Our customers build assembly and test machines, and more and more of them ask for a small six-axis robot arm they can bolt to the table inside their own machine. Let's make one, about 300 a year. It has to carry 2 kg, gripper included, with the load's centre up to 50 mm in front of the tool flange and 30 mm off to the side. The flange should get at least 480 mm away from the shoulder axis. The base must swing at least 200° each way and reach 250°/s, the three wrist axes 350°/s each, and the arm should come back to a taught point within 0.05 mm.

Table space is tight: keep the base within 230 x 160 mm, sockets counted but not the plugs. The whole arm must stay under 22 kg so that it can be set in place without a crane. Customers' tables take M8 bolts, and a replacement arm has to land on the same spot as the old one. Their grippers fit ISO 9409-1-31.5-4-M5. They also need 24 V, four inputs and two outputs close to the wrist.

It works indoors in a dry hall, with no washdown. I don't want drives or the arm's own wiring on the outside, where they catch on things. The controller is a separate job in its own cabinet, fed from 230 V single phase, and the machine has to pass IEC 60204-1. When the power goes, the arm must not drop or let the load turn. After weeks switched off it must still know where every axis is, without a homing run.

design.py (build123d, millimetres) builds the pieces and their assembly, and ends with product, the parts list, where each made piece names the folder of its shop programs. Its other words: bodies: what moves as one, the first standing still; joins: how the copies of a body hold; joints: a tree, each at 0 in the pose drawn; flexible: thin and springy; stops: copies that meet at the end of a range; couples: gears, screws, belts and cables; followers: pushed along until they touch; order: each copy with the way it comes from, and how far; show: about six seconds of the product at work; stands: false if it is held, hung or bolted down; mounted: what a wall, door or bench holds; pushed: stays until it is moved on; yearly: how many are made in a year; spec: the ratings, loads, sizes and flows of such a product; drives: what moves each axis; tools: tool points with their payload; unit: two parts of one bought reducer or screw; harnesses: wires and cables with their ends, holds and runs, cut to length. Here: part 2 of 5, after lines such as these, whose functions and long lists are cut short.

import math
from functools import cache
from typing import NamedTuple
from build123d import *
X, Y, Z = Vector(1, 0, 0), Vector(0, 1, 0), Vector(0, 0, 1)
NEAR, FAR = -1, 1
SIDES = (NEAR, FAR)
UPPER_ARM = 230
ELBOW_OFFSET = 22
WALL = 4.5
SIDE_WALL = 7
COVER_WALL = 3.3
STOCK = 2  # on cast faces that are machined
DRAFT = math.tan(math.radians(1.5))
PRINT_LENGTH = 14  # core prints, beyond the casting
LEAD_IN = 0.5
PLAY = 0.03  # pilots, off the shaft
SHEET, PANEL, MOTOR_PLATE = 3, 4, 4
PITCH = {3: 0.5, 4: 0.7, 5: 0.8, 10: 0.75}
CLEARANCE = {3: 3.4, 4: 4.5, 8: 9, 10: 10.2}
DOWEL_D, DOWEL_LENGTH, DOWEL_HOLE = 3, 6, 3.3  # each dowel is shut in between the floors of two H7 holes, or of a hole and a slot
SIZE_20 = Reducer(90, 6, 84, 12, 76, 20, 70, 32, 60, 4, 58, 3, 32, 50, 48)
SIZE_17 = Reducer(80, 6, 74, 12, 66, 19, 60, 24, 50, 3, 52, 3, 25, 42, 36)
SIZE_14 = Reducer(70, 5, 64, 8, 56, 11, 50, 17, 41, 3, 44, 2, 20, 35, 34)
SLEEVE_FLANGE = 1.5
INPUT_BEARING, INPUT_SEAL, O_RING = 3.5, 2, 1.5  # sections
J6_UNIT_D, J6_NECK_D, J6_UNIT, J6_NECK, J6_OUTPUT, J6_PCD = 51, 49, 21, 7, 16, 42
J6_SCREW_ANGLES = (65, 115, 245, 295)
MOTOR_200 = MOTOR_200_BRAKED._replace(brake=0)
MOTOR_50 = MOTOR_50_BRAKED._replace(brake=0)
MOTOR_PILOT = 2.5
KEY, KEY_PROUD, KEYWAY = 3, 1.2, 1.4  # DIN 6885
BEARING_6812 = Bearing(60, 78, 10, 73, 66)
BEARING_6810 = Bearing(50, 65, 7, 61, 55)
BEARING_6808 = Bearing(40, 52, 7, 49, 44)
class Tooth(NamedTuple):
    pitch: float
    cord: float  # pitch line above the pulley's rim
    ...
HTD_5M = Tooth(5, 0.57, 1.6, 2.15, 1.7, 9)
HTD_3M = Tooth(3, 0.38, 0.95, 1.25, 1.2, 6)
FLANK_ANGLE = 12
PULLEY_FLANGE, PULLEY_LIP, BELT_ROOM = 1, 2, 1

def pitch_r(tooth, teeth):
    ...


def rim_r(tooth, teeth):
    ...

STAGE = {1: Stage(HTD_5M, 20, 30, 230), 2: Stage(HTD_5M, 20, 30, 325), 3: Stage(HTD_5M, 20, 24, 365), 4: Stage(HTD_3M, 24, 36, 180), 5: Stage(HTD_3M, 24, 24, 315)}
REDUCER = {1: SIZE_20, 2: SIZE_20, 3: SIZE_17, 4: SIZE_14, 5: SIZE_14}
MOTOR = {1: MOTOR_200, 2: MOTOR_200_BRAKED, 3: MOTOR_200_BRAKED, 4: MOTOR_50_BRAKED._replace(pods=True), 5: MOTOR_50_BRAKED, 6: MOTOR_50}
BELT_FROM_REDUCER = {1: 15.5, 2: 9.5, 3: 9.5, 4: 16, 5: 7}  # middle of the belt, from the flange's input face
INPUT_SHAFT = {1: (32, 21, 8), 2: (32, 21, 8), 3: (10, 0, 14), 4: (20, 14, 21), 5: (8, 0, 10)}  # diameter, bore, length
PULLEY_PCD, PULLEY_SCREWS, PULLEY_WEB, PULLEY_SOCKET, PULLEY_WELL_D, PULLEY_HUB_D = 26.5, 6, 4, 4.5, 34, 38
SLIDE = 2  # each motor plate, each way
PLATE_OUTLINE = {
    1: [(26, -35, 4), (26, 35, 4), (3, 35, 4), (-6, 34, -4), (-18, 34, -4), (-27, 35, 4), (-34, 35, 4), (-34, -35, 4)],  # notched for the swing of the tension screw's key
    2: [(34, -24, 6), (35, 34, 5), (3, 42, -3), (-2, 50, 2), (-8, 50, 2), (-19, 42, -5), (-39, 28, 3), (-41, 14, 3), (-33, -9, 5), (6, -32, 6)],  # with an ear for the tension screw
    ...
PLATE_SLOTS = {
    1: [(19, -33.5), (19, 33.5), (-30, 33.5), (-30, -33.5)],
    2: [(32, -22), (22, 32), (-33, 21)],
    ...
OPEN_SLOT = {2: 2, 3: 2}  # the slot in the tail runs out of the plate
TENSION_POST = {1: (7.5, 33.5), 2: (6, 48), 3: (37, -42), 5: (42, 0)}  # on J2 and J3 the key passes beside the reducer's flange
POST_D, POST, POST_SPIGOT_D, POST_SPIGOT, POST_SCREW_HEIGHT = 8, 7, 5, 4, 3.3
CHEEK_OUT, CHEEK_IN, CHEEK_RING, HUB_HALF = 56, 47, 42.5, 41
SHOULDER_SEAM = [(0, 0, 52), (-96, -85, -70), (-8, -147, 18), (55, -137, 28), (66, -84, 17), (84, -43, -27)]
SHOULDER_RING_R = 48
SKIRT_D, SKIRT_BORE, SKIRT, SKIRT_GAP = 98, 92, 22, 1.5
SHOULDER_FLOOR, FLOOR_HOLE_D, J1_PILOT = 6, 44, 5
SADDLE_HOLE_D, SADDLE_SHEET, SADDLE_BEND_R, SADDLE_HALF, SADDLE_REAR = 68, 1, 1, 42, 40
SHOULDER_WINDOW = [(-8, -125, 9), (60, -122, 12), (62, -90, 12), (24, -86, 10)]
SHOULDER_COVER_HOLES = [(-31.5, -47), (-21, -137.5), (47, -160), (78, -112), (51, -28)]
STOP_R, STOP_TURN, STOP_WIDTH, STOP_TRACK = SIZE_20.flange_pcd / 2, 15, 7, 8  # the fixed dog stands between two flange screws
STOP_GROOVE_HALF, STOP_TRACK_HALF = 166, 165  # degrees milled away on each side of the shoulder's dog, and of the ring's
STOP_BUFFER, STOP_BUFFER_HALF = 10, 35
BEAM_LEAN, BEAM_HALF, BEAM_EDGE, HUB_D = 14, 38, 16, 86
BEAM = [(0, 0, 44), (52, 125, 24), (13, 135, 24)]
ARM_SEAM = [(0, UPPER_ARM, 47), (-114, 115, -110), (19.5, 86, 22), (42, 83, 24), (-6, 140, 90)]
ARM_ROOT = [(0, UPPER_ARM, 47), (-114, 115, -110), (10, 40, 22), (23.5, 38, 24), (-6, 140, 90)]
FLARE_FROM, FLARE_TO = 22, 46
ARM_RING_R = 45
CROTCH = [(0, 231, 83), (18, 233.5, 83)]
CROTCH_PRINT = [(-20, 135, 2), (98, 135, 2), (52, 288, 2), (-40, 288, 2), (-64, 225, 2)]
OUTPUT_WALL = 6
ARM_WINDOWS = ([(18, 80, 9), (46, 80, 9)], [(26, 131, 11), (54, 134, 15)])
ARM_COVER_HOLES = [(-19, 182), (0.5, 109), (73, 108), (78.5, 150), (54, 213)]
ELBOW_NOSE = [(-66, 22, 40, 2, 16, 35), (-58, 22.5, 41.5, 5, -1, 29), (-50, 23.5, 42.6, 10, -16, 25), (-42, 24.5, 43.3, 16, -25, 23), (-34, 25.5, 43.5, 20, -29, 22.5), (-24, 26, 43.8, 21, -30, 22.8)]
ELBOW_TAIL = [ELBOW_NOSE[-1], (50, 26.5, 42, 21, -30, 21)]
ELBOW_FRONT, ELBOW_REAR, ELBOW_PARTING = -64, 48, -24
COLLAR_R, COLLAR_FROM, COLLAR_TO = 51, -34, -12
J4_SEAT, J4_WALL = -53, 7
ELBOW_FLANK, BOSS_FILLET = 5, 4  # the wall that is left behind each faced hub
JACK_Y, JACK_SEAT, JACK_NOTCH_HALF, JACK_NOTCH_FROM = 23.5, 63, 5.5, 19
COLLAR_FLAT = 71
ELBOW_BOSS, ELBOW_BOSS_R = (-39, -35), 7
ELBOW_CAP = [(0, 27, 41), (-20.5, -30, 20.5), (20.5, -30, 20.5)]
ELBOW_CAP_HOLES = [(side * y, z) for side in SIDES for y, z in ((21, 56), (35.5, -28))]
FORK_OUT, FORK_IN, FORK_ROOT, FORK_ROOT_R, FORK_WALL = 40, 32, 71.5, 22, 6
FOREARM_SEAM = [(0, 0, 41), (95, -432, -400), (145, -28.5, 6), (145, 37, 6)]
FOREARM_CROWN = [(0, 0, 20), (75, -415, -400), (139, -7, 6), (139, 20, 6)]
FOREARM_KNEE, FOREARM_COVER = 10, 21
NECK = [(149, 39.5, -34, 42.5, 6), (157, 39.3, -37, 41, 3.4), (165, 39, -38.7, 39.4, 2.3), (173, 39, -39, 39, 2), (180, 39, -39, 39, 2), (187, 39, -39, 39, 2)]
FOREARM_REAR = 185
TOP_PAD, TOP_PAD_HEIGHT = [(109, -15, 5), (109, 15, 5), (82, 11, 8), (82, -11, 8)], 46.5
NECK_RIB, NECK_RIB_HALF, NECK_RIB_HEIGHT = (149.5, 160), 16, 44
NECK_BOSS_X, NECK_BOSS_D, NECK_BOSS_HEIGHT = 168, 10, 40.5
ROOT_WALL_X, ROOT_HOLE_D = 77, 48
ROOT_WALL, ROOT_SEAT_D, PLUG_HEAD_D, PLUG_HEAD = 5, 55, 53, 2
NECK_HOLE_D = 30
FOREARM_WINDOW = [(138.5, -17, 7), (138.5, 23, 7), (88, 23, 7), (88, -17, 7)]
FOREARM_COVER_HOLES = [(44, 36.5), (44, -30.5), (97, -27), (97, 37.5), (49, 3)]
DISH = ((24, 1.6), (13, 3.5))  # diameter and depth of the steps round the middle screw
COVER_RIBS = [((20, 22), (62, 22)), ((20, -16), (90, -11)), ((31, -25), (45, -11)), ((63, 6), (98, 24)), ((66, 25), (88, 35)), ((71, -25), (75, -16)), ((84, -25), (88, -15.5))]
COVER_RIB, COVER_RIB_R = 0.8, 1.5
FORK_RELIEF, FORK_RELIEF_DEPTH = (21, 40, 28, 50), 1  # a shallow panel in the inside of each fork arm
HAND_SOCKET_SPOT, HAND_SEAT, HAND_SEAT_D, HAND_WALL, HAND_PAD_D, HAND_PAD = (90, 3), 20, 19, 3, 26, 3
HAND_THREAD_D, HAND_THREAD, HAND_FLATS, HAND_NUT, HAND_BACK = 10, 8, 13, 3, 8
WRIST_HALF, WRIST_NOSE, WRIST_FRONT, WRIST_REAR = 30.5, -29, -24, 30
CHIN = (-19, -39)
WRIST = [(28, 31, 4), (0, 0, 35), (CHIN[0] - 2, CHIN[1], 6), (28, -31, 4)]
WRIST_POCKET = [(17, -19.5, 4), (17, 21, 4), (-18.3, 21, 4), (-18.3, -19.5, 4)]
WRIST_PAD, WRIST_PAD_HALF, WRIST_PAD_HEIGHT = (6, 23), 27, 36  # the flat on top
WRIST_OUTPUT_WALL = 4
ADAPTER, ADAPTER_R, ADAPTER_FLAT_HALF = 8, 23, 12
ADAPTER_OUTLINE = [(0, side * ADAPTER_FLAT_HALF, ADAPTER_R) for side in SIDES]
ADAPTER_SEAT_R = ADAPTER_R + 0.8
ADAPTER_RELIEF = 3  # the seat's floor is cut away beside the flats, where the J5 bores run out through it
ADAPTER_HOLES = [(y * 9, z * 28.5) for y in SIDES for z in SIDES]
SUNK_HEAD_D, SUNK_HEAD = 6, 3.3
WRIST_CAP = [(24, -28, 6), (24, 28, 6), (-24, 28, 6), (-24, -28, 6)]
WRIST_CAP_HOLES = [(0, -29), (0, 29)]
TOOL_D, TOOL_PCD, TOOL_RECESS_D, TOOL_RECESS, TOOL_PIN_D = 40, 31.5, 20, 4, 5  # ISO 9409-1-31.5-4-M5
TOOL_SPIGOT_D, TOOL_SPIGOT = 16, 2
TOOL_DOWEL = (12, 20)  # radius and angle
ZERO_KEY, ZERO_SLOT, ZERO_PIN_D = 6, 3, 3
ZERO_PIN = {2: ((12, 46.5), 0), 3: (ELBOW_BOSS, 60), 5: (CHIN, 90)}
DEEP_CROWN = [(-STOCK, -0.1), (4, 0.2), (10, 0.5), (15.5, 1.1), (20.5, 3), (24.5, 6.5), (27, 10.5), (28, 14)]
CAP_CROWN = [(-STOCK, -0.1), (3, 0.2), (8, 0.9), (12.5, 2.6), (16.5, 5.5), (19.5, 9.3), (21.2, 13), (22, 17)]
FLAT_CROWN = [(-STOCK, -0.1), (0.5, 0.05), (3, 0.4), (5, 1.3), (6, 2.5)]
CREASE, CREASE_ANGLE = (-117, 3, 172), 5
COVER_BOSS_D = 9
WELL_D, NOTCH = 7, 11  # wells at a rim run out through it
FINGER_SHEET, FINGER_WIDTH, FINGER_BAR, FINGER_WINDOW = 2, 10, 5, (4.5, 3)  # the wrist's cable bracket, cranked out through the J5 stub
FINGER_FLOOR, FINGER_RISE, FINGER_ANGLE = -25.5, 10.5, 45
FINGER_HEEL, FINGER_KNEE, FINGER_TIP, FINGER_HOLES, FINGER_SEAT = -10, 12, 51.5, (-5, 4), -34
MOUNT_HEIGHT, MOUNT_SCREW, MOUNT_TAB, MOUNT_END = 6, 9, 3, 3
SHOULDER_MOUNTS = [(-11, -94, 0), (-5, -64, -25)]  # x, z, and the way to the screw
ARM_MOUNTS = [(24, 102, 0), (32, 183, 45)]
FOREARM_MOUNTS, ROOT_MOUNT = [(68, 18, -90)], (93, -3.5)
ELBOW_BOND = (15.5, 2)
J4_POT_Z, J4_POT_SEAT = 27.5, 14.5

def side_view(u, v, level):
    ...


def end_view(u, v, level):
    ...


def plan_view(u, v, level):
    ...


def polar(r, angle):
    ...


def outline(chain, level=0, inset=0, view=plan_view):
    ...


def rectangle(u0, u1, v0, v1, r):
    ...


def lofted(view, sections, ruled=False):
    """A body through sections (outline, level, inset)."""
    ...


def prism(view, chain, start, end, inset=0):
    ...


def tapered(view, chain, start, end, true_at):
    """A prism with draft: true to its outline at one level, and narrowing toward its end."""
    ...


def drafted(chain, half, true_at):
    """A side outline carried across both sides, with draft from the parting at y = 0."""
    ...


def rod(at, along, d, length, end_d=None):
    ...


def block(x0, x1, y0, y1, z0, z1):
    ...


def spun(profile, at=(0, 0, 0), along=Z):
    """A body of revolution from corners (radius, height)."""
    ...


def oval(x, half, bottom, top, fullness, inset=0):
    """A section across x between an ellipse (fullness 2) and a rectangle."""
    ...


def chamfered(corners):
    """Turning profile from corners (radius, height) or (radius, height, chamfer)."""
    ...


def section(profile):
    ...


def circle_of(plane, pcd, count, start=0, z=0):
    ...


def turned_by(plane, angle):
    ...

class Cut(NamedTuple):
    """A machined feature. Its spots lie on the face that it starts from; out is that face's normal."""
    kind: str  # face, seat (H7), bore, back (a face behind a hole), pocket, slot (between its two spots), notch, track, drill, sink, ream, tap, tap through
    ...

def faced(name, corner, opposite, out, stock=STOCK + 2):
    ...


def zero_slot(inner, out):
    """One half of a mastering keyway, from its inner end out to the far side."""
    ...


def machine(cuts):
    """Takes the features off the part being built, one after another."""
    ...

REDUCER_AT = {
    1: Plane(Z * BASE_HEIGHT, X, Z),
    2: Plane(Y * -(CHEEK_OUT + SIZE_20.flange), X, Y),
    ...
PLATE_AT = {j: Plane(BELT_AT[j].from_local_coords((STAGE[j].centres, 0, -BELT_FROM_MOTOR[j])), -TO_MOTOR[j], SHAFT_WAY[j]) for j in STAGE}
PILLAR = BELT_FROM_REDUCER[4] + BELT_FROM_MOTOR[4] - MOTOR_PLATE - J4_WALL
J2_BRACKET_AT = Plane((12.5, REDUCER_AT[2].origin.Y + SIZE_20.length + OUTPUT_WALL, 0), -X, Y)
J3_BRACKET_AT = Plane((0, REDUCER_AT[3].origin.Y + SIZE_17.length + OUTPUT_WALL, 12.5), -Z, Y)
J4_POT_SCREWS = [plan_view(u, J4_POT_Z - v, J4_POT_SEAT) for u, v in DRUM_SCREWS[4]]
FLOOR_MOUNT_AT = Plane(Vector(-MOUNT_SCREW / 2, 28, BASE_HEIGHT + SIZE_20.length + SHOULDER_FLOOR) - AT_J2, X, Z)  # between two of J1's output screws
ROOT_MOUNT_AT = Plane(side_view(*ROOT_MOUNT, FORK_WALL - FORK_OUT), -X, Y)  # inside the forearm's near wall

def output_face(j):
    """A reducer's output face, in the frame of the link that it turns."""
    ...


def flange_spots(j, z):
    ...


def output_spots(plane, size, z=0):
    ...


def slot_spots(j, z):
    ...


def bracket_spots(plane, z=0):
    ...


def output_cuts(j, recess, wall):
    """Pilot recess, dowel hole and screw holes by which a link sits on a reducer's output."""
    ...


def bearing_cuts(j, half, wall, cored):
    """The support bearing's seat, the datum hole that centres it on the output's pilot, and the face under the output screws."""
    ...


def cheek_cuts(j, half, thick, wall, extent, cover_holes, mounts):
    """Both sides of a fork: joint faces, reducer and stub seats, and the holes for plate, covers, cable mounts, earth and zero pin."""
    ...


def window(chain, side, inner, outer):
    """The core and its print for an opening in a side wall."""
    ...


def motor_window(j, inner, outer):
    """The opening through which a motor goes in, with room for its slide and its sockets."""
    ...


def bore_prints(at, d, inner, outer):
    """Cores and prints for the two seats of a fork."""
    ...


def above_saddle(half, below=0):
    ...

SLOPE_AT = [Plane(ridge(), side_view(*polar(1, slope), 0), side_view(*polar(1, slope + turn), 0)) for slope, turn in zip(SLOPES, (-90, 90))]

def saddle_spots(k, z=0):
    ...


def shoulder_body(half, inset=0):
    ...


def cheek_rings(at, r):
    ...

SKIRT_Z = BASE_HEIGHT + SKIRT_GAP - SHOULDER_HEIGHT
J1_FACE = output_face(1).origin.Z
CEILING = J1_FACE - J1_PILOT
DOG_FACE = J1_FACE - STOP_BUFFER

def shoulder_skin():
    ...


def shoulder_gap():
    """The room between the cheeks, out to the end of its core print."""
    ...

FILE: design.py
def shoulder_prints():
    inner, hollow_r, pilot_r = CHEEK_OUT - SIDE_WALL, SKIRT_BORE / 2 - 1.5, SIZE_20.output_d / 2 - STOCK
    under = [(0, SKIRT_Z - PRINT_LENGTH - 8), (hollow_r, SKIRT_Z - PRINT_LENGTH - 2), (hollow_r, CEILING - 4.5), (hollow_r - 3, CEILING - 1.5), (pilot_r, CEILING - 1.5),
             (pilot_r, J1_FACE - 1.5), (FLOOR_HOLE_D / 2 - STOCK, J1_FACE - 1.5), (FLOOR_HOLE_D / 2 - STOCK, J1_FACE + 12), (0, J1_FACE + 12)]
    dog = prism(plan_view, rectangle(STOP_R - 5.5, SKIRT_D, -12, 12, 3), DOG_FACE - STOCK, J1_FACE).rotate(Axis.Z, STOP_TURN)
    return [spun(under) - dog, *bore_prints(Vector(), SIZE_20.body_d, HUB_HALF, CHEEK_OUT), *motor_window(2, inner, CHEEK_OUT), window(SHOULDER_WINDOW, FAR, inner, CHEEK_OUT)]


@cache
def shoulder_core():
    floor = J1_FACE + SHOULDER_FLOOR + STOCK
    with BuildPart() as core:
        add(shoulder_body(CHEEK_OUT - SIDE_WALL, WALL + 0.5))
        add(above_saddle(CHEEK_OUT, WALL), mode=Mode.SUBTRACT)
        add(prism(plan_view, [(-1, -6, 53), (-1, 6, 53), (-80, 0, 70)], SKIRT_Z, floor), mode=Mode.SUBTRACT)  # floor over the J1 reducer
        add(rod(Z * (floor + 8), Z, SADDLE_HOLE_D, 90))
        add(shoulder_gap().cut(*cheek_rings(Vector(), SHOULDER_RING_R)))
        add(shoulder_prints())
    return core.part


SHOULDER_CUTS = [
    *cheek_cuts(2, CHEEK_OUT, CHEEK_OUT - CHEEK_RING, SIDE_WALL, (-54, 85, -168, 54), SHOULDER_COVER_HOLES, SHOULDER_MOUNTS),
    faced("skirt", (-50, -50, SKIRT_Z), (50, 50, SKIRT_Z), -Z),
    Cut("bore", "skirt bore", [Z * SKIRT_Z], -Z, SKIRT_BORE, DOG_FACE - SKIRT_Z, SIZE_20.output_d - 2 * STOCK),
    Cut("bore", "ceiling", [Z * DOG_FACE], -Z, 2 * STOP_R - STOP_WIDTH, CEILING - DOG_FACE, SIZE_20.output_d - 2 * STOCK),
    Cut("track", "groove for the stop buffers", [Z * DOG_FACE], -Z, STOP_TRACK, STOP_BUFFER, shape=(STOP_R, STOP_GROOVE_HALF, STOP_TURN + 180)),
    Cut("tap through", "floor tie mount", [FLOOR_MOUNT_AT.from_local_coords((MOUNT_SCREW, 0, -SHOULDER_FLOOR))], -Z, 3, SHOULDER_FLOOR),
    zero_slot(Vector(0, SKIRT_BORE / 2 - 1, SKIRT_Z), -Z),
    *output_cuts(1, J1_PILOT, SHOULDER_FLOOR),
    Cut("bore", "cable hole", [Z * J1_FACE], -Z, FLOOR_HOLE_D, SHOULDER_FLOOR + 2, FLOOR_HOLE_D - 2 * STOCK),
    Cut("back", "J1 screw face", [Z * (J1_FACE + SHOULDER_FLOOR)], -Z, SIZE_20.output_pcd + 9, 3, FLOOR_HOLE_D),
    *(Cut("tap through", "saddle cover screws", saddle_spots(k), SLOPE_AT[k].z_dir, 3, WALL) for k in (0, 1)),
]


def make_shoulder():
    with BuildPart() as shoulder:
        add(shoulder_skin())
        add(shoulder_core(), mode=Mode.SUBTRACT)
        machine(SHOULDER_CUTS)
    return shoulder.part


# ================================================================ upper arm
def beam(inset=0):
    """The slim lower part of the upper arm, with its crowned faces and round edges."""
    straight, r = BEAM_HALF - BEAM_EDGE, BEAM_EDGE - inset
    rows = [(straight * k / 4, inset + 2 * DRAFT * straight * k / 4) for k in range(4)]
    rows += [(straight + s, inset + 2 * DRAFT * straight + r - c) for c, s in (polar(r, angle) for angle in (0, 20, 40, 60, 80))]
    far = lofted(side_view, [(BEAM, y, step) for y, step in rows])
    return [far, far.mirror(Plane.XZ)]


def arm_fork(half, inset=0):
    """The wide upper part, flaring out of the beam."""
    rows = [(ARM_ROOT, FLARE_FROM - inset), (ARM_SEAM, FLARE_TO - inset / 2), (ARM_SEAM, half)]
    rows = [(chain, -y) for chain, y in reversed(rows)] + [(ARM_ROOT, 0)] + rows
    return lofted(side_view, [(chain, y, inset + DRAFT * (abs(y) - CHEEK_OUT)) for chain, y in rows], True)


@cache
def upper_arm_skin():
    with BuildPart() as skin:
        add(beam())
        add(arm_fork(CHEEK_OUT + STOCK))
        add([rod(Y * side * 10, Y * side, HUB_D, HUB_HALF + STOCK - 10, HUB_D - 1.6) for side in SIDES])
        add(rod(output_face(2).offset(-1.5).origin, -Y, SIZE_20.output_d - 2 * STOCK - 1, HUB_HALF, SIZE_20.output_d - 2), mode=Mode.SUBTRACT)
    return skin.part


def upper_arm_gap():
    """The room in which the elbow swings, out to the end of its core print."""
    return drafted(CROTCH, CHEEK_IN, CHEEK_IN) & drafted(CROTCH_PRINT, CHEEK_OUT, 0)


def upper_arm_prints():
    inner = CHEEK_OUT - SIDE_WALL
    return [
        *bore_prints(Z * UPPER_ARM, SIZE_17.body_d, HUB_HALF, CHEEK_OUT),
        bore_prints(Vector(), BEARING_6812.shoulder_d, 20, HUB_HALF)[1],
        *motor_window(3, inner - 8, CHEEK_OUT),
        *(window(chain, FAR, inner - 6, CHEEK_OUT) for chain in ARM_WINDOWS),
    ]


@cache
def upper_arm_core():
    with BuildPart() as core:
        add(beam(WALL))
        add(arm_fork(CHEEK_OUT - SIDE_WALL, WALL))
        add(prism(side_view, CROTCH, -CHEEK_OUT, CHEEK_OUT, -WALL), mode=Mode.SUBTRACT)
        add(rod(Y * (J2_BRACKET_AT.origin.Y + STOCK), -Y, HUB_D - 2, HUB_HALF), mode=Mode.SUBTRACT)
        add(rod(Y * (HUB_HALF - BEARING_6812.width - 3), Y, HUB_D + 2, HUB_HALF), mode=Mode.SUBTRACT)
        add(upper_arm_gap().cut(*cheek_rings(Z * UPPER_ARM, ARM_RING_R)))
        add(upper_arm_prints())
    return core.part


UPPER_ARM_CUTS = [
    *cheek_cuts(3, CHEEK_OUT, CHEEK_OUT - CHEEK_RING, SIDE_WALL, (-49, 86, 56, 279), ARM_COVER_HOLES, ARM_MOUNTS),
    *(Cut("bore", "hub face", [Y * side * (HUB_HALF + 3)], Y * side, HUB_D + 4, 3) for side in SIDES),
    *output_cuts(2, HUB_HALF + output_face(2).origin.Y, OUTPUT_WALL),
    *bearing_cuts(2, HUB_HALF, OUTPUT_WALL, BEARING_6812.shoulder_d - 6),
    Cut("tap through", "cable bracket", bracket_spots(J2_BRACKET_AT, -OUTPUT_WALL), -Y, 3, OUTPUT_WALL + STOCK),
    Cut("ream", "J2 zero pin", [side_view(*ZERO_PIN[2][0], -BEAM_HALF)], -Y, ZERO_PIN_D, WALL + 1),
]


def make_upper_arm():
    with BuildPart() as arm:
        add(upper_arm_skin())
        add(upper_arm_core(), mode=Mode.SUBTRACT)
        machine(UPPER_ARM_CUTS)
    return arm.part


# ================================================================ elbow
def elbow_body(rows, inset=0):
    return lofted(end_view, [([(0, top, top_r), (-y, z, r), (y, z, r)], x, inset) for x, top, top_r, y, z, r in rows])


@cache
def elbow_skin():
    collar = [(0, COLLAR_FROM - 3), (COLLAR_R - 6, COLLAR_FROM - 3), (COLLAR_R - 0.4, COLLAR_FROM), (COLLAR_R, ELBOW_PARTING), (COLLAR_R - 0.4, COLLAR_TO), (COLLAR_R - 8, COLLAR_TO + 5), (0, COLLAR_TO + 5)]
    with BuildPart() as skin:
        add(elbow_body(ELBOW_NOSE))
        add(elbow_body(ELBOW_TAIL))
        add(spun(collar, Z * ELBOW_OFFSET, X) & lofted(end_view, [(rectangle(-60, 60, -60, COLLAR_FLAT, 1), ELBOW_PARTING + x, DRAFT * abs(x)) for x in (-20, 0, 20)], True))
        add(prism(side_view, [(*ELBOW_BOSS, ELBOW_BOSS_R), (ELBOW_PARTING, ELBOW_BOSS[1], ELBOW_BOSS_R + 0.4)], -COLLAR_R, COLLAR_R))
        with BuildSketch():  # flanks, with stock for the hub faces
            wide, narrow = HUB_HALF + 3.2, HUB_HALF + 1.2
            Polygon(*[(ELBOW_PARTING + x, y) for x, y in ((-80, -narrow), (0, -wide), (80, -narrow), (80, narrow), (0, wide), (-80, narrow))], align=None)
        extrude(amount=80, both=True, mode=Mode.INTERSECT)
    return skin.part


def elbow_prints():
    nose_r, boss_r, rear = SIZE_14.flange_d / 2 - 1, SIZE_14.boss_d / 2 - STOCK, ELBOW_REAR + STOCK
    front = [(0, ELBOW_FRONT - PRINT_LENGTH), (nose_r - 1, ELBOW_FRONT - PRINT_LENGTH), (nose_r, J4_SEAT - 1.5), (boss_r, J4_SEAT - 1.5), (boss_r, J4_SEAT + J4_WALL + STOCK), (0, J4_SEAT + J4_WALL + STOCK)]
    return [spun(front, Z * ELBOW_OFFSET, X), tapered(end_view, [(y, z, r - 2) for y, z, r in ELBOW_CAP], rear, rear + PRINT_LENGTH, rear)]


def hub_boss(side, d, face):
    """A boss on the inside of a flank, with a fillet at its root."""
    r, root = d / 2, HUB_HALF - ELBOW_FLANK
    blend_in = [Vector(r + BOSS_FILLET + u, side * (root - BOSS_FILLET + v)) for u, v in (polar(BOSS_FILLET, angle) for angle in (180, 135, 90))]
    corners = [blend_in[2], *(Vector(x, side * y) for x, y in ((r + BOSS_FILLET, HUB_HALF), (0, HUB_HALF), (0, face), (r, face))), blend_in[0]]
    return Solid.revolve(Face(Wire([Edge.make_three_point_arc(*blend_in), *Wire.make_polygon(corners, close=False).edges()])), 360, Axis.Y)


@cache
def elbow_core():
    wall_x, rear = J4_SEAT + J4_WALL + 1.5, ELBOW_REAR + STOCK
    with BuildPart() as core:
        add(elbow_body(ELBOW_NOSE, WALL))
        add(elbow_body(ELBOW_TAIL, WALL))
        add(block(wall_x, 2 * rear, ELBOW_FLANK - HUB_HALF, HUB_HALF - ELBOW_FLANK, -80, 80), mode=Mode.INTERSECT)
        add(hub_boss(NEAR, SIZE_17.output_d + 8, -J3_BRACKET_AT.origin.Y - STOCK), mode=Mode.SUBTRACT)
        add(hub_boss(FAR, BEARING_6810.outside + 9, HUB_HALF - BEARING_6810.width - 3), mode=Mode.SUBTRACT)
        for y, z in ELBOW_CAP_HOLES:  # bosses for the cap
            add(prism(end_view, [(y, z, 4.5), (1.3 * y, z + 9 * (z > 0), 7)], rear - 16, rear + 1), mode=Mode.SUBTRACT)
        add(elbow_prints())
    return core.part


JACK_SPOTS = [Vector(PLATE_AT[4].origin.X - MOTOR_PLATE / 2, side * JACK_Y, JACK_SEAT) for side in SIDES]
ELBOW_CUTS = [
    faced("cap face", (ELBOW_REAR, -45, -54), (ELBOW_REAR, 45, 71), X),
    Cut("tap", "cap screws", [end_view(*p, ELBOW_REAR) for p in ELBOW_CAP_HOLES], X, 3, 7),
    faced("nose", (ELBOW_FRONT, -44, -26), (ELBOW_FRONT, 44, 66), -X),
    Cut("bore", "J4 flange recess", [Vector(ELBOW_FRONT, 0, ELBOW_OFFSET)], -X, SIZE_14.flange_d + 2, J4_SEAT - ELBOW_FRONT, SIZE_14.boss_d - 2 * STOCK),
    Cut("seat", "J4 reducer seat", [REDUCER_AT[4].origin], -X, SIZE_14.boss_d, J4_WALL + STOCK, SIZE_14.boss_d - 2 * STOCK),
    Cut("tap through", "J4 reducer screws", flange_spots(4, 0), -X, 3, J4_WALL),
    Cut("back", "pillar face", [REDUCER_AT[4].offset(-J4_WALL).origin], -X, SIZE_14.flange_d, 3, SIZE_14.boss_d),
    Cut("tap through", "pillars", slot_spots(4, MOTOR_PLATE + PILLAR + J4_WALL), -X, 3, J4_WALL),
    zero_slot(Vector(ELBOW_FRONT, SIZE_14.flange_d / 2, ELBOW_OFFSET), -X),
    *(faced("hub face", (-62, side * HUB_HALF, -46), (52, side * HUB_HALF, 52), Y * side) for side in SIDES),
    *output_cuts(3, HUB_HALF + output_face(3).origin.Y, OUTPUT_WALL),
    *bearing_cuts(3, HUB_HALF, OUTPUT_WALL, 0),
    Cut("tap through", "cable bracket", bracket_spots(J3_BRACKET_AT, -OUTPUT_WALL), -Y, 3, OUTPUT_WALL + STOCK),
    Cut("tap through", "earth screw", [side_view(*ELBOW_BOND, output_face(3).origin.Y)], -Y, 3, OUTPUT_WALL + STOCK),
    Cut("bore", "boss recess", [side_view(*ELBOW_BOSS, -HUB_HALF)], -Y, WELL_D, 1),
    Cut("ream", "J3 zero pin", [side_view(*ELBOW_BOSS, 1 - HUB_HALF)], -Y, ZERO_PIN_D, DOWEL_HOLE),
    *(Cut("pocket", "jack screw notch", [], Z, 6, COLLAR_FLAT - JACK_SEAT,
          shape=(plan_view, rectangle(p.X - JACK_NOTCH_HALF, p.X + JACK_NOTCH_HALF, *sorted((side * JACK_NOTCH_FROM, side * HUB_HALF)), 3.5), COLLAR_FLAT)) for side, p in zip(SIDES, JACK_SPOTS)),
    Cut("tap through", "jack screws", JACK_SPOTS, Z, 4, 8),
]


def make_elbow():
    with BuildPart() as elbow:
        add(elbow_skin())
        add(elbow_core(), mode=Mode.SUBTRACT)
        machine(ELBOW_CUTS)
    return elbow.part


# ================================================================ forearm
J4_FACE = output_face(4).origin.X


@cache
def forearm_skin():
    with BuildPart() as skin:
        add(drafted(FOREARM_SEAM, FORK_OUT + STOCK, FORK_OUT))
        add(Solid.make_loft([oval(*row) for row in NECK]))
        add(rod(X * NECK[-1][0], X, 2 * NECK[-1][1] - 1, 1.5, SIZE_14.output_d - 8))
        add(prism(plan_view, TOP_PAD, 30, TOP_PAD_HEIGHT + 1) & drafted(rectangle(0, FOREARM_REAR, 0, TOP_PAD_HEIGHT, 2), FORK_OUT, 0))
        add(drafted(rectangle(*NECK_RIB, 30, NECK_RIB_HEIGHT, 1), NECK_RIB_HALF, 0))
        add(rod((NECK_BOSS_X, 0, 30), Z, NECK_BOSS_D, 20) & drafted(rectangle(0, FOREARM_REAR, 0, NECK_BOSS_HEIGHT, 2), FORK_OUT, 0))
    return skin.part


def forearm_gap():
    """The room in which the wrist swings, out to the end of its core print."""
    room = prism(plan_view, rectangle(-90, FORK_ROOT, -FORK_IN, FORK_IN, FORK_ROOT_R), -70, 70) + drafted(rectangle(*FORK_RELIEF, 2), FORK_IN + FORK_RELIEF_DEPTH, FORK_IN)
    return room & drafted([(0, 0, 55), (90, 4, 54)], FORK_OUT, 0)


def forearm_prints():
    inner, pilot_r, hole_r, end = FORK_OUT - FORK_WALL, SIZE_14.output_d / 2 - STOCK, NECK_HOLE_D / 2 - STOCK, FOREARM_REAR + PRINT_LENGTH + 4
    rear = [(0, J4_FACE - 9), (hole_r, J4_FACE - 9), (hole_r, J4_FACE + 1.5), (pilot_r, J4_FACE + 1.5), (pilot_r, end), (0, end + 3)]
    return [spun(rear, along=X), *bore_prints(Vector(), SIZE_14.body_d, WRIST_HALF, FORK_OUT), *motor_window(5, inner, FORK_OUT), window(FOREARM_WINDOW, FAR, inner, FORK_OUT)]


@cache
def forearm_core():
    with BuildPart() as core:
        add(prism(side_view, FOREARM_SEAM, FORK_WALL - FORK_OUT, FORK_OUT - FORK_WALL, WALL - 0.5))
        add(Solid.make_loft([oval(x - 4, *rest, WALL + 1.5) for x, *rest in NECK]))
        add(block(ROOT_WALL_X, J4_FACE - OUTPUT_WALL - STOCK, -50, 50, -50, 50), mode=Mode.INTERSECT)
        add(rod(PLATE_AT[5].from_local_coords(TENSION_POST[5]), Y, POST_D + 2, FORK_WALL + 1.8, POST_SPIGOT_D), mode=Mode.SUBTRACT)  # a boss behind the tension post
        add(rod(X * (ROOT_WALL_X + 1), -X, ROOT_HOLE_D, FORK_ROOT_R + 10))
        add(rod(X * (ROOT_WALL_X - ROOT_WALL), -X, ROOT_SEAT_D, FORK_ROOT_R))
        add(forearm_gap())
        add(forearm_prints())
    return core.part


FOREARM_CUTS = [
    *cheek_cuts(5, FORK_OUT, FORK_OUT - FORK_IN, FORK_WALL, (-43, 153, -43, 45), FOREARM_COVER_HOLES, FOREARM_MOUNTS),
    faced("neck", (FOREARM_REAR, -41, -41), (FOREARM_REAR, 41, 41), X),
    *output_cuts(4, FOREARM_REAR - J4_FACE, OUTPUT_WALL),
    Cut("bore", "cable hole", [X * J4_FACE], X, NECK_HOLE_D, OUTPUT_WALL + 2, NECK_HOLE_D - 2 * STOCK),
    Cut("back", "J4 screw face", [X * (J4_FACE - OUTPUT_WALL)], X, SIZE_14.output_pcd + 7, 3, NECK_HOLE_D),
    Cut("tap through", "root tie mount", [ROOT_MOUNT_AT.from_local_coords((MOUNT_SCREW, 0, -FORK_WALL))], -Y, 3, FORK_WALL),
    zero_slot(Vector(FOREARM_REAR, SIZE_14.flange_d / 2, 0), X),
]


def make_forearm():
    with BuildPart() as forearm:
        add(forearm_skin())
        add(forearm_core(), mode=Mode.SUBTRACT)
        machine(FOREARM_CUTS)
    return forearm.part

# ================================================================ wrist
@cache
def wrist_skin():
    with BuildPart() as skin:
        add(drafted(WRIST, WRIST_HALF + STOCK, WRIST_HALF))
        add(prism(end_view, ADAPTER_OUTLINE, 2 * WRIST_FRONT, 0))
        add(drafted(rectangle(*WRIST_PAD, 0, WRIST_PAD_HEIGHT, 0.5), WRIST_PAD_HALF, WRIST_HALF))
        add(drafted(rectangle(WRIST_NOSE - STOCK, 60, -60, 60, 1), 2 * WRIST_HALF, WRIST_HALF), mode=Mode.INTERSECT)
    return skin.part


def wrist_prints():
    front, rear = WRIST_NOSE - PRINT_LENGTH - 4, WRIST_REAR + PRINT_LENGTH + 4
    through = prism(end_view, WRIST_POCKET, 2 * front, 2 * rear) & drafted(rectangle(front, rear, -23.2, 24.7, 2), WRIST_HALF, 0)
    return [through, bore_prints(Vector(), BEARING_6808.shoulder_d - 2, 18, WRIST_HALF)[1]]


@cache
def wrist_core():
    with BuildPart() as core:
        add(wrist_prints())
    return core.part


WRIST_CUTS = [
    *(faced("hub face", (-29, side * WRIST_HALF, -47), (35, side * WRIST_HALF, 38), Y * side) for side in SIDES),
    *output_cuts(5, WRIST_HALF + output_face(5).origin.Y, WRIST_OUTPUT_WALL),
    *bearing_cuts(5, WRIST_HALF, WRIST_OUTPUT_WALL, 40),
    Cut("bore", "chin recess", [side_view(*CHIN, -WRIST_HALF)], -Y, WELL_D, 2),
    Cut("ream", "J5 zero pin", [side_view(*CHIN, 2 - WRIST_HALF)], -Y, ZERO_PIN_D, 6),
    Cut("bore", "bracket screw heads", [Vector(0, y, FINGER_SEAT - 9) for y in FINGER_HOLES], -Z, SUNK_HEAD_D, 9),
    Cut("drill", "bracket screws", [Vector(0, y, FINGER_SEAT) for y in FINGER_HOLES], -Z, CLEARANCE[3], FINGER_FLOOR - FINGER_SEAT + 1),
    faced("nose", (WRIST_NOSE, -34, -47), (WRIST_NOSE, 34, 38), -X),
    Cut("pocket", "adapter seat", [], -X, 16, WRIST_FRONT - WRIST_NOSE, shape=(end_view, [(y, z, ADAPTER_SEAT_R) for y, z, _ in ADAPTER_OUTLINE], WRIST_NOSE)),
    Cut("pocket", "relief in the adapter seat", [], -X, 8, ADAPTER_RELIEF, shape=(end_view, rectangle(-ADAPTER_SEAT_R, ADAPTER_SEAT_R, -ADAPTER_FLAT_HALF, ADAPTER_FLAT_HALF, 4.5), WRIST_FRONT)),
    Cut("pocket", "bracket seat", [], -X, 8, FINGER_WIDTH / 2 + 1 - WRIST_FRONT, shape=(end_view, rectangle(FINGER_HEEL - 5, FINGER_KNEE + 6, FINGER_FLOOR, FINGER_FLOOR + 12, 4.5), WRIST_FRONT)),
    Cut("tap", "adapter screws", [end_view(*p, WRIST_FRONT) for p in ADAPTER_HOLES], -X, 3, 8),
    Cut("ream", "adapter dowels", [end_view(*p, WRIST_FRONT) for p in WRIST_CAP_HOLES], -X, DOWEL_D, DOWEL_HOLE),
    faced("cap face", (WRIST_REAR, -34, -38), (WRIST_REAR, 34, 38), X, 4.5),
    Cut("tap", "cap screws", [end_view(*p, WRIST_REAR) for p in WRIST_CAP_HOLES], X, 3, 7),
]


def make_wrist():
    with BuildPart() as wrist:
        add(wrist_skin())
        add(wrist_core(), mode=Mode.SUBTRACT)
        machine(WRIST_CUTS)
    return wrist.part


# ================================================================ cast covers (joint face on z = 0, crown toward +z)
class Cover(NamedTuple):
    seam: list
    crown: list
    holes: list
    seat: float  # height of the screws' seats

    @property
    def height(self):
        return self.crown[-1][0]


COVER = {
    "shoulder": Cover(SHOULDER_SEAM, DEEP_CROWN, SHOULDER_COVER_HOLES, 15),
    "arm": Cover(ARM_SEAM, DEEP_CROWN, ARM_COVER_HOLES, 15),
    "forearm": Cover(FOREARM_SEAM, [(-STOCK, -0.1), (FOREARM_KNEE, 0.4), (FOREARM_COVER, 0)], FOREARM_COVER_HOLES, 7),
    "elbow": Cover(ELBOW_CAP, CAP_CROWN, ELBOW_CAP_HOLES, 6),
    "wrist": Cover(WRIST_CAP, FLAT_CROWN, WRIST_CAP_HOLES, 2.5),
}


def inside_of(crown):
    """A crown's rows, one wall further in."""
    rows = []
    for k, (z, inset) in enumerate(crown):
        (z0, i0), (z1, i1) = crown[max(k - 1, 0)], crown[min(k + 1, len(crown) - 1)]
        step = COVER_WALL / math.hypot(z1 - z0, i1 - i0)
        rows.append((min(z - (i1 - i0) * step, crown[-1][0] - COVER_WALL), inset + (z1 - z0) * step))
    return rows


def beyond_crease(height):
    """What the shoulder cover loses where its face falls away toward the rear."""
    x, z, r = CREASE
    fall = math.tan(math.radians(CREASE_ANGLE))
    return spun([(r - 20, height + 20 * fall), (r + 120, height - 120 * fall), (r + 120, height + 20)], (x, z, 0))


@cache
def cover_skin(name):
    cover = COVER[name]
    chains = (cover.seam, cover.seam, FOREARM_CROWN) if name == "forearm" else [cover.seam] * len(cover.crown)
    dome = lofted(plan_view, [(chain, *row) for chain, row in zip(chains, cover.crown)], name == "forearm")
    with BuildPart() as skin:
        add(dome)
        if name == "forearm":
            for ends in COVER_RIBS:
                add(tapered(plan_view, [(*end, COVER_RIB_R) for end in ends], FOREARM_KNEE - 1, cover.height + 2, cover.height) & Pos(Z * COVER_RIB) * dome)
        if name == "shoulder":
            add(beyond_crease(cover.height), mode=Mode.SUBTRACT)
    return skin.part


def cover_print(name):
    return lofted(plan_view, [(COVER[name].seam, -STOCK - z, COVER_WALL - 0.5 + DRAFT * z) for z in (0, PRINT_LENGTH)], True)


@cache
def cover_core(name, side):
    cover = COVER[name]
    roof = cover.height - COVER_WALL
    if name == "forearm":
        hollow = lofted(plan_view, [(cover.seam, -STOCK - 1, COVER_WALL - 0.1), (cover.seam, FOREARM_KNEE - 1.9, COVER_WALL + 0.3), (FOREARM_CROWN, roof, 2)], True)
    else:
        rows = [(-STOCK - 1, COVER_WALL), (roof, COVER_WALL + 0.6)] if name == "wrist" else inside_of(cover.crown)
        hollow = lofted(plan_view, [(cover.seam, *row) for row in rows])
    with BuildPart() as core:
        add(hollow)
        if name == "shoulder":
            add(beyond_crease(roof), mode=Mode.SUBTRACT)
        for k, (u, v) in enumerate(cover.holes):  # screw bosses
            spread = 10 if name == "forearm" and k == len(cover.holes) - 1 else cover.height / 10
            add(rod((u, v, -STOCK - 2), Z, COVER_BOSS_D, cover.height + STOCK + 2, COVER_BOSS_D + spread), mode=Mode.SUBTRACT)
        if (name, side) == ("forearm", FAR):
            add(rod(plan_view(*HAND_SOCKET_SPOT, roof - HAND_PAD), Z, HAND_PAD_D, 2 * HAND_PAD, HAND_PAD_D + 2 * HAND_PAD), mode=Mode.SUBTRACT)
        if name == "elbow":
            for spot in J4_POT_SCREWS:
                add(rod(spot - Z * STOCK, Z, COVER_BOSS_D - 1, cover.height - J4_POT_SEAT, COVER_BOSS_D + 1), mode=Mode.SUBTRACT)
        add(cover_print(name))
    return core.part


def way_out(seam, point):
    """From a screw to the nearest place on the seam, in degrees."""
    step = outline(seam).closest_points(Vector(point))[0] - Vector(point)
    return round(math.degrees(math.atan2(step.Y, step.X)))


def fitting_cuts(name, side):
    """The seats of the hand socket and of the J4 cable pot."""
    if name == "elbow":
        return [Cut("bore", "pot seats", [p - Z * 3 for p in J4_POT_SCREWS], -Z, 10.5, 3), Cut("tap", "drum screws", J4_POT_SCREWS, -Z, 3, 4.8)]
    if (name, side) != ("forearm", FAR):
        return []
    (u, v), pad, half = HAND_SOCKET_SPOT, FOREARM_COVER - COVER_WALL - HAND_PAD - 1, HAND_FLATS / 2 + 0.1
    return [
        Cut("pocket", "slot for the socket", [], -Z, 8, HAND_SEAT - HAND_WALL - pad, shape=(plan_view, rectangle(u - 9, u + 9, v - half, v + half, 4.5), pad)),
        Cut("drill", "hand socket", [plan_view(u, v, HAND_SEAT - HAND_WALL)], -Z, CLEARANCE[HAND_THREAD_D], HAND_WALL + 1.5),
        Cut("bore", "seat of the nut", [plan_view(u, v, HAND_SEAT + STOCK)], Z, HAND_SEAT_D, STOCK),
    ]


def cover_cuts(name, side):
    cover = COVER[name]
    box = outline(cover.seam, inset=-1).bounding_box()
    steps, at_rim = (DISH + ((WELL_D, cover.height - cover.seat),), cover.holes[:-1]) if name == "forearm" else ((), cover.holes)
    return [
        faced("joint face", (round(box.min.X), round(box.min.Y), 0), (round(box.max.X), round(box.max.Y), 0), -Z),
        Cut("drill", "screw holes", [plan_view(*p, 0) for p in cover.holes], -Z, CLEARANCE[3], cover.seat + 0.5),
        *fitting_cuts(name, side),
        *(Cut("bore", "dish", [plan_view(*cover.holes[-1], cover.height)], Z, d, depth) for d, depth in steps),
        Cut("notch", "screw notches", [plan_view(*p, cover.height) for p in at_rim], Z, WELL_D, cover.height - cover.seat, shape=[way_out(cover.seam, p) for p in at_rim]),
    ]


@cache
def cast_cover(name, side=NEAR):
    with BuildPart() as cover:
        add(cover_skin(name))
        add(cover_core(name, side), mode=Mode.SUBTRACT)
        machine(cover_cuts(name, side))
        if side == FAR:
            mirror(about=Plane.XY, mode=Mode.REPLACE)
    return cover.part


def make_shoulder_belt_cover():
    return cast_cover("shoulder")


def make_shoulder_cable_cover():
    return cast_cover("shoulder", FAR)


def make_arm_belt_cover():
    return cast_cover("arm")


def make_arm_cable_cover():
    return cast_cover("arm", FAR)


def make_forearm_belt_cover():
    return cast_cover("forearm")


def make_forearm_cable_cover():
    return cast_cover("forearm", FAR)


def make_elbow_cap():
    return cast_cover("elbow")


def make_wrist_cap():
    return cast_cover("wrist")


# ================================================================ bought: servo motors
def socket_planes(motor):
    """Mouths of a motor's power and encoder sockets; z points out, x along the row."""
    back = motor.stator + motor.brake
    if motor.frame > 50:
        return Plane((9.5, 32, -back), X, -Z), Plane((-9, 27.5, 4 - back - motor.encoder), X, -Z)
    if motor.pods:
        return Plane((6.5, 24.5, -back), X, -Z), Plane((-6.5, 23.5, -back - 8), X, -Z)
    return Plane((0, motor.frame / 2, 8 - back), X, Y), Plane((0, motor.frame / 2, -4 - back), X, Y)


def motor_section(motor, notched=True):
    notch = 2 * (motor.frame / 2 - motor.pcd / 8 ** 0.5 + motor.screw + 0.2)
    with BuildSketch() as frame:
        Rectangle(motor.frame, motor.frame)
        Circle(motor.corner_d / 2, mode=Mode.INTERSECT)
        if notched:
            with GridLocations(motor.frame, motor.frame, 2, 2):
                Rectangle(notch, notch, mode=Mode.SUBTRACT)
    return frame.sketch


def add_socket(motor, k):
    """Micro-Fit socket for power and brake, or JST GH socket for the encoder."""
    place = socket_planes(motor)[k].location
    wide, high, deep = ((10.2 if motor.brake else 7.2, 7.2, 6.2), (9.1, 4.5, 3.2))[k]
    if motor.pods:
        half, foot, length = (6.5, 10, 16) if motor.frame > 50 else (6.2, 6, 8)
        add(place * block(-half, half, -4.5, foot, -length, 0))
    add(place * block(-wide / 2, wide / 2, -high / 2, high / 2, -deep, 0), mode=Mode.SUBTRACT)


@cache
def make_stator(motor):
    flange, body = motor_section(motor, False), motor_section(motor)
    with BuildPart() as stator:
        extrude(flange, amount=-motor.flange)
        extrude(body, amount=-motor.stator)
        add(rod((0, 0, 0), Z, motor.pilot_d - PLAY, MOTOR_PILOT))
        add(rod(Z * -8, -Z, motor.frame / 2 + 0.8, motor.stator - 12), mode=Mode.SUBTRACT)
        add(rod(Z * MOTOR_PILOT, -Z, motor.shaft_d + 0.06, motor.stator + MOTOR_PILOT), mode=Mode.SUBTRACT)
        add([rod(p, -Z, CLEARANCE[motor.screw], motor.flange) for p in circle_of(Plane.XY, motor.pcd, motor.screws, 45)], mode=Mode.SUBTRACT)
        if not motor.brake:
            add_socket(motor, 0)
    return stator.part


@cache
def make_brake(motor):
    body = Pos(Z * -motor.stator) * motor_section(motor)
    with BuildPart() as brake:
        extrude(body, amount=-motor.brake)
        add(rod(Z * -motor.stator, -Z, motor.frame * 0.6 + 1, 4), mode=Mode.SUBTRACT)
        add(rod(Z * -motor.stator, -Z, motor.shaft_d + 0.06, motor.brake), mode=Mode.SUBTRACT)
        add_socket(motor, 0)
    return brake.part


@cache
def make_encoder(motor):
    back = Z * -(motor.stator + motor.brake)
    body = Pos(back) * motor_section(motor)
    with BuildPart() as encoder:
        if motor.frame > 50:
            add(rod(back, -Z, motor.frame - 7, motor.encoder))
            fillet(encoder.edges().sort_by(Axis.Z)[0], 3)
        else:
            extrude(body, amount=-motor.encoder)
        add(rod(back, -Z, motor.frame / 2 + 1, 10), mode=Mode.SUBTRACT)
        add_socket(motor, 1)
    return encoder.part


def shaft_key(d, start, end):
    return block(0, d / 2 + KEY_PROUD, -KEY / 2 + 0.01, KEY / 2 - 0.01, start, end)


@cache
def make_rotor(motor):
    back = motor.stator + motor.brake
    with BuildPart() as rotor:
        add(rod(Z * motor.shaft, -Z, motor.shaft_d - 0.01, motor.shaft + back + 8))
        add(rod(Z * -8.1, -Z, motor.frame / 2, motor.stator - 12.2))  # magnets
        add(rod(Z * -(back + 7), -Z, motor.frame / 2, 1))  # code disc
        if motor.brake:
            add(rod(Z * -(motor.stator + 0.2), -Z, motor.frame * 0.6, 3.6))  # brake disc
        add(shaft_key(motor.shaft_d, motor.shaft * 0.55, motor.shaft - 0.5))
    return rotor.part


def bearing_r(size):
    return size.journal_d / 2 + INPUT_BEARING


def cam_end(size):
    return size.length - SLEEVE_FLANGE - INPUT_BEARING - 1


def roller_z(size):
    return size.flange - 0.5


def ring(bore, outside, width, edge=0):
    with BuildPart() as part:
        with BuildSketch():
            Circle(outside / 2)
            Circle(bore / 2, mode=Mode.SUBTRACT)
        extrude(amount=width)
        if edge:
            chamfer(part.edges().filter_by(GeomType.CIRCLE), edge)
    return part.part


def threads_at(spots, d, depth):
    return [{"male": False, "d": d, "pitch": PITCH[d], "from": list(p), "to": list(p + Z * depth)} for p in spots]


def output_threads(size):
    return threads_at(output_spots(Plane.XY, size, size.length), size.output_screw, -7.5)


def shaft_threads(j):
    return threads_at(circle_of(Plane.XY, PULLEY_PCD, PULLEY_SCREWS, z=-INPUT_SHAFT[j][2]), 3, 7.5) if j < 3 else []


def cut_threads(threads):
    for thread in threads:
        start, end = Vector(thread["from"]), Vector(thread["to"])
        add(rod(start, end - start, thread["d"], (end - start).length), mode=Mode.SUBTRACT)


@cache
def make_flexspline(size):
    """Hat-shaped flexspline with the flange, the input cover and the outer race."""
    hub, spline, race, body, z = bearing_r(size), size.spline_d / 2, size.output_d / 2 + 0.05, (size.body_d - PLAY) / 2, roller_z(size)
    boss, groove = (size.boss_d - PLAY) / 2, size.body_d / 2 - 1.25
    profile = [(hub, -size.boss), (boss, -size.boss, LEAD_IN), (boss, 0), (groove - 0.3, 0), (groove - 0.3, 1.2), (groove + 1.8, 1.2), (groove + 1.8, 0), (size.flange_d / 2, 0, 0.3),
               (size.flange_d / 2, size.flange, 0.3), (body, size.flange), (body, size.flange + 2.5), (groove, size.flange + 2.5), (groove, size.flange + 4.6), (body, size.flange + 4.6),
               (body, size.body, LEAD_IN), (race, size.body), (race, z + 1.95), (race + 1.95, z), (race, z - 1.95), (race, 1.5), (spline + 0.4, 1.5), (spline + 0.4, cam_end(size)),
               (spline, cam_end(size)), (spline, 1.5), (hub + 2, 1.5), (hub + 2, INPUT_BEARING), (hub, INPUT_BEARING)]
    with BuildPart() as housing:
        revolve(section(chamfered(profile)), Axis.Z)
        add([rod(p, Z, CLEARANCE[3], size.flange) for p in circle_of(Plane.XY, size.flange_pcd, size.flange_screws)], mode=Mode.SUBTRACT)
    return housing.part


@cache
def make_circular_spline(size):
    """The output: circular spline and inner race."""
    hub, spline, race, z, end = bearing_r(size), size.spline_d / 2 + 0.45, (size.output_d - PLAY) / 2, roller_z(size), size.length
    profile = [(spline, 2), (race, 2), (race, z - 2.03), (race - 2.03, z), (race, z + 2.03), (race, end, LEAD_IN), (size.recess_d / 2, end), (size.recess_d / 2, end - SLEEVE_FLANGE),
               (hub, end - SLEEVE_FLANGE), (hub, cam_end(size) + 0.5), (spline, cam_end(size) + 0.5)]
    with BuildPart() as output:
        revolve(section(chamfered(profile)), Axis.Z)
        cut_threads(output_threads(size))
        add(rod((size.output_pcd / 2, 0, end), -Z, DOWEL_D, DOWEL_LENGTH / 2), mode=Mode.SUBTRACT)
    return output.part


@cache
def make_rollers(d, z):
    with BuildPart() as rollers:
        revolve(section([(d / 2 - 2, z), (d / 2, z - 2), (d / 2 + 2, z), (d / 2, z + 2)]), Axis.Z)
    return rollers.part


@cache
def make_input_bearing(size):
    return ring(size.journal_d + 0.04, 2 * bearing_r(size), INPUT_BEARING)


@cache
def make_input_seal(size):
    return ring(size.journal_d - 0.6, 2 * bearing_r(size) + 0.3, INPUT_SEAL)


def make_wave_generator(j):
    size, (d, bore, length) = REDUCER[j], INPUT_SHAFT[j]
    with BuildPart() as shaft:
        add(rod(Z * -size.boss, Z, size.journal_d - 0.01, size.boss + size.length - SLEEVE_FLANGE - 0.5))
        add(rod(Z * -length, Z, d - 0.01, length - size.boss))
        chamfer(shaft.edges().sort_by(Axis.Z)[0], 0.3)
        add(rod(Z * cam_end(size), -Z, size.spline_d - 0.1, round(size.spline_d / 6)))
        if bore:
            add(rod(Z * -length, Z, bore, length + size.length), mode=Mode.SUBTRACT)
        else:
            add(shaft_key(d, 0.5 - length, -size.boss - 1))
        if j == 4:
            add(block(d / 2 - 0.5, d, -d, d, -length, -size.boss - 9), mode=Mode.SUBTRACT)  # flat for the set screw
        cut_threads(shaft_threads(j))
    return shaft.part


J6_HOUSING_THREADS = threads_at([Vector(*polar(J6_PCD / 2, angle)) for angle in J6_SCREW_ANGLES], 3, 6.5)
TOOL_SCREWS = [Vector(*polar(TOOL_PCD / 2, angle)) for angle in (0, 180, 270)]
J6_OUTPUT_THREADS = threads_at([p + Z * J6_OUTPUT for p in TOOL_SCREWS], 3, -6.5) + threads_at([Z * (J6_OUTPUT - TOOL_SPIGOT)], 3, -5.5)
J6_RACE_D, J6_ROLLERS, J6_PILOT_D, J6_PILOT = 40, 11.5, 34, 2
J6_HUB_D, J6_HUB_END, J6_SET_SCREW_Z, J6_SET_SCREW_ANGLES = 16, -5, -2, (135, 225)
J6_SET_SCREWS_AT = [turned_by(Plane.XY.offset(J6_SET_SCREW_Z), angle) for angle in J6_SET_SCREW_ANGLES]
J6_HUB_THREADS = [{"male": False, "d": 3, "pitch": PITCH[3], "from": list(p.origin + p.x_dir * J6_HUB_D / 2), "to": list(p.origin + p.x_dir * (MOTOR_50.shaft_d / 2 - 1))} for p in J6_SET_SCREWS_AT]
J6_THREADS = {"circular spline": J6_HOUSING_THREADS, "flexspline": J6_OUTPUT_THREADS, "wave generator": J6_HUB_THREADS}


def make_j6_housing():
    race, pilot = J6_RACE_D / 2 + 0.05, (J6_PILOT_D - PLAY) / 2
    profile = [(14.45, -J6_PILOT), (pilot, -J6_PILOT, LEAD_IN), (pilot, 0), (J6_NECK_D / 2, 0), (J6_NECK_D / 2, J6_NECK), (J6_UNIT_D / 2, J6_NECK, 0.4), (J6_UNIT_D / 2, J6_UNIT, 0.8), (race + 0.45, J6_UNIT),
               (race + 0.45, J6_OUTPUT - 1), (race, J6_OUTPUT - 1), (race, J6_ROLLERS + 1.95), (race + 1.95, J6_ROLLERS), (race, J6_ROLLERS - 1.95), (race, 8), (14.45, 8)]
    with BuildPart() as housing:
        revolve(section(chamfered(profile)), Axis.Z)
        cut_threads(J6_HOUSING_THREADS)
    return housing.part


def make_j6_output():
    """Cup-shaped flexspline with the inner race."""
    race, floor = (J6_RACE_D - PLAY) / 2, J6_OUTPUT - TOOL_SPIGOT
    profile = [(14, 2.2), (14.4, 2.2), (14.4, 8.5), (race, 8.5), (race, J6_ROLLERS - 2.03), (race - 2.03, J6_ROLLERS), (race, J6_ROLLERS + 2.03), (race, J6_OUTPUT),
               (TOOL_SPIGOT_D / 2, J6_OUTPUT, 0.3), (TOOL_SPIGOT_D / 2, floor), (0, floor), (0, 8.5), (14, 8.5)]
    with BuildPart() as output:
        revolve(section(chamfered(profile)), Axis.Z)
        cut_threads(J6_OUTPUT_THREADS)
        add(rod((*polar(*TOOL_DOWEL), J6_OUTPUT), -Z, DOWEL_D, DOWEL_LENGTH / 2), mode=Mode.SUBTRACT)
    return output.part


def keyway(d, start, end):
    return block(0, d / 2 + KEYWAY, -KEY / 2, KEY / 2, start, end)


def make_j6_wave_generator():
    """The key drives it, and two set screws in its hub hold it against the gear's thrust."""
    bore = MOTOR_50.shaft_d / 2
    with BuildPart() as cam:
        revolve(section([(bore, J6_HUB_END), (J6_HUB_D / 2, J6_HUB_END), (J6_HUB_D / 2, 2), (13.95, 2), (13.95, 7), (bore, 7)]), Axis.Z)
        add(keyway(2 * bore, J6_HUB_END, 8), mode=Mode.SUBTRACT)
        cut_threads(J6_HUB_THREADS)
    return cam.part


# ================================================================ pulleys (teeth about z = 0, flange at +z) and belts
def groove_points(tooth, teeth):
    """One groove on the +x axis: mouth, flank, bottom, flank, mouth."""
    centre = rim_r(tooth, teeth) - tooth.groove + tooth.groove_r
    du, dv = polar(tooth.groove_r, 90 + FLANK_ANGLE)
    su, sv = polar(1.2, FLANK_ANGLE)
    return [(centre + du + su, dv + sv), (centre + du, dv), (centre - tooth.groove_r, 0), (centre + du, -dv), (centre + du + su, -dv - sv)]


class Pulley(NamedTuple):
    tooth: Tooth
    teeth: int
    bore: float
    keyed: bool = False
    socket: float = 0  # height of the shaft's end, where the pulley is screwed to it
    flange: float = PULLEY_FLANGE

    @property
    def half(self):
        return (self.tooth.width + BELT_ROOM) / 2

    @property
    def profile(self):
        rim, bore, top, socket_r, well = rim_r(self.tooth, self.teeth), self.bore / 2, self.half + self.flange, INPUT_SHAFT[1][0] / 2, PULLEY_WELL_D / 2
        outside = [(rim, -self.half), (rim, self.half), (rim + PULLEY_LIP, self.half), (rim + PULLEY_LIP, top)]
        if self.socket:
            web, end = self.socket - PULLEY_WEB, self.socket + PULLEY_SOCKET
            hub = [(PULLEY_HUB_D / 2, top), (PULLEY_HUB_D / 2, end, LEAD_IN)] * (end > top)
            return chamfered(outside + hub + [(socket_r, end, LEAD_IN), (socket_r, self.socket), (bore, self.socket), (bore, web), (well, web), (well, -self.half, LEAD_IN)])
        return chamfered(outside + [(bore, top, LEAD_IN), (bore, -self.half, LEAD_IN)])

    @property
    def cuts(self):
        if self.socket:
            return [Cut("drill", "face screws", circle_of(Plane.XY, PULLEY_PCD, PULLEY_SCREWS, z=self.socket - PULLEY_WEB), -Z, CLEARANCE[3], PULLEY_WEB + 0.5)]
        rim = rim_r(self.tooth, self.teeth)
        return [Cut("tap through", "set screw", [X * rim], X, 3, rim - self.bore / 2)]


PULLEY = {
    "arm motor": Pulley(HTD_5M, STAGE[1].small, MOTOR_200.shaft_d, True),
    "wrist": Pulley(HTD_3M, STAGE[5].small, MOTOR_50.shaft_d, True),
    "J1": Pulley(HTD_5M, STAGE[1].big, INPUT_SHAFT[1][1], socket=BELT_FROM_REDUCER[1] - INPUT_SHAFT[1][2], flange=2),
    "J2": Pulley(HTD_5M, STAGE[2].big, INPUT_SHAFT[2][1], socket=BELT_FROM_REDUCER[2] - INPUT_SHAFT[2][2]),
    "J3": Pulley(HTD_5M, STAGE[3].big, INPUT_SHAFT[3][0], True),
    "J4": Pulley(HTD_3M, STAGE[4].big, INPUT_SHAFT[4][0], flange=2),
}


@cache
def toothed_pulley(name):
    pulley = PULLEY[name]
    a, b, c, d, e = groove_points(pulley.tooth, pulley.teeth)
    with BuildSketch() as groove:
        with BuildLine():
            ThreePointArc(b, c, d)
            Polyline(d, e, a, b)
        make_face()
    with BuildPart() as part:
        revolve(section(pulley.profile), Axis.Z)
        with BuildSketch():
            with PolarLocations(0, pulley.teeth):
                add(groove.sketch)
        extrude(amount=pulley.half, both=True, mode=Mode.SUBTRACT)
        if pulley.keyed:
            add(keyway(pulley.bore, -pulley.half, pulley.half + pulley.flange), mode=Mode.SUBTRACT)
        machine(pulley.cuts)
    return part.part


def make_arm_motor_pulley():
    return toothed_pulley("arm motor")


def make_wrist_pulley():
    return toothed_pulley("wrist")


def make_j1_pulley():
    return toothed_pulley("J1")


def make_j2_pulley():
    return toothed_pulley("J2")


def make_j3_pulley():
    return toothed_pulley("J3")


def make_j4_pulley():
    return toothed_pulley("J4")


def belt_teeth(stage):
    """Centres of a belt's teeth, with the reducer's pulley at the origin and the motor's on +x."""
    tooth, found = stage.tooth, []
    sunk = tooth.groove - tooth.groove_r
    big, small = rim_r(tooth, stage.big) - sunk, rim_r(tooth, stage.small) - sunk
    wrap = math.radians(180 - stage.tangent) * pitch_r(tooth, stage.big)
    for k in range(round(stage.belt / tooth.pitch)):
        run = min(k * tooth.pitch, stage.belt - k * tooth.pitch)
        if run <= wrap:
            point = Vector(polar(big, 180 - math.degrees(run / pitch_r(tooth, stage.big))))
        elif run <= wrap + stage.span:
            point = Vector(polar(big, stage.tangent)) + Vector(polar(run - wrap, stage.tangent - 90))
        else:
            point = X * stage.centres + Vector(polar(small, math.degrees((stage.belt / 2 - run) / pitch_r(tooth, stage.small))))
        found.append((point.X, point.Y if 2 * k * tooth.pitch < stage.belt else -point.Y))
    return found


def make_belt(stage):
    tooth = stage.tooth
    land = [(0, 0, rim_r(tooth, stage.big)), (stage.centres, 0, rim_r(tooth, stage.small))]
    with BuildPart() as belt:
        with BuildSketch():
            add(Face(outline(land, inset=-tooth.back), [outline(land)]))
            with Locations(*belt_teeth(stage)):
                Circle(tooth.groove_r - 0.08)
        extrude(amount=tooth.width / 2, both=True)
    return belt.part


# ================================================================ motor plates and tensioners
def plate_slots(j):
    """Each slot's two ends."""
    return [((u - (10 if OPEN_SLOT.get(j) == k else SLIDE), v), (u + SLIDE, v)) for k, (u, v) in enumerate(PLATE_SLOTS[j])]


def plate_blank(j):
    with BuildSketch() as blank:
        add(Face(outline(PLATE_OUTLINE[j])))
        Circle(MOTOR[j].pilot_d / 2 + 0.1, mode=Mode.SUBTRACT)
        for (u0, v), (u1, _) in plate_slots(j):
            with Locations(((u0 + u1) / 2, v)):
                SlotCenterToCenter(u1 - u0, CLEARANCE[MOTOR[j].screw], mode=Mode.SUBTRACT)
    return blank.sketch
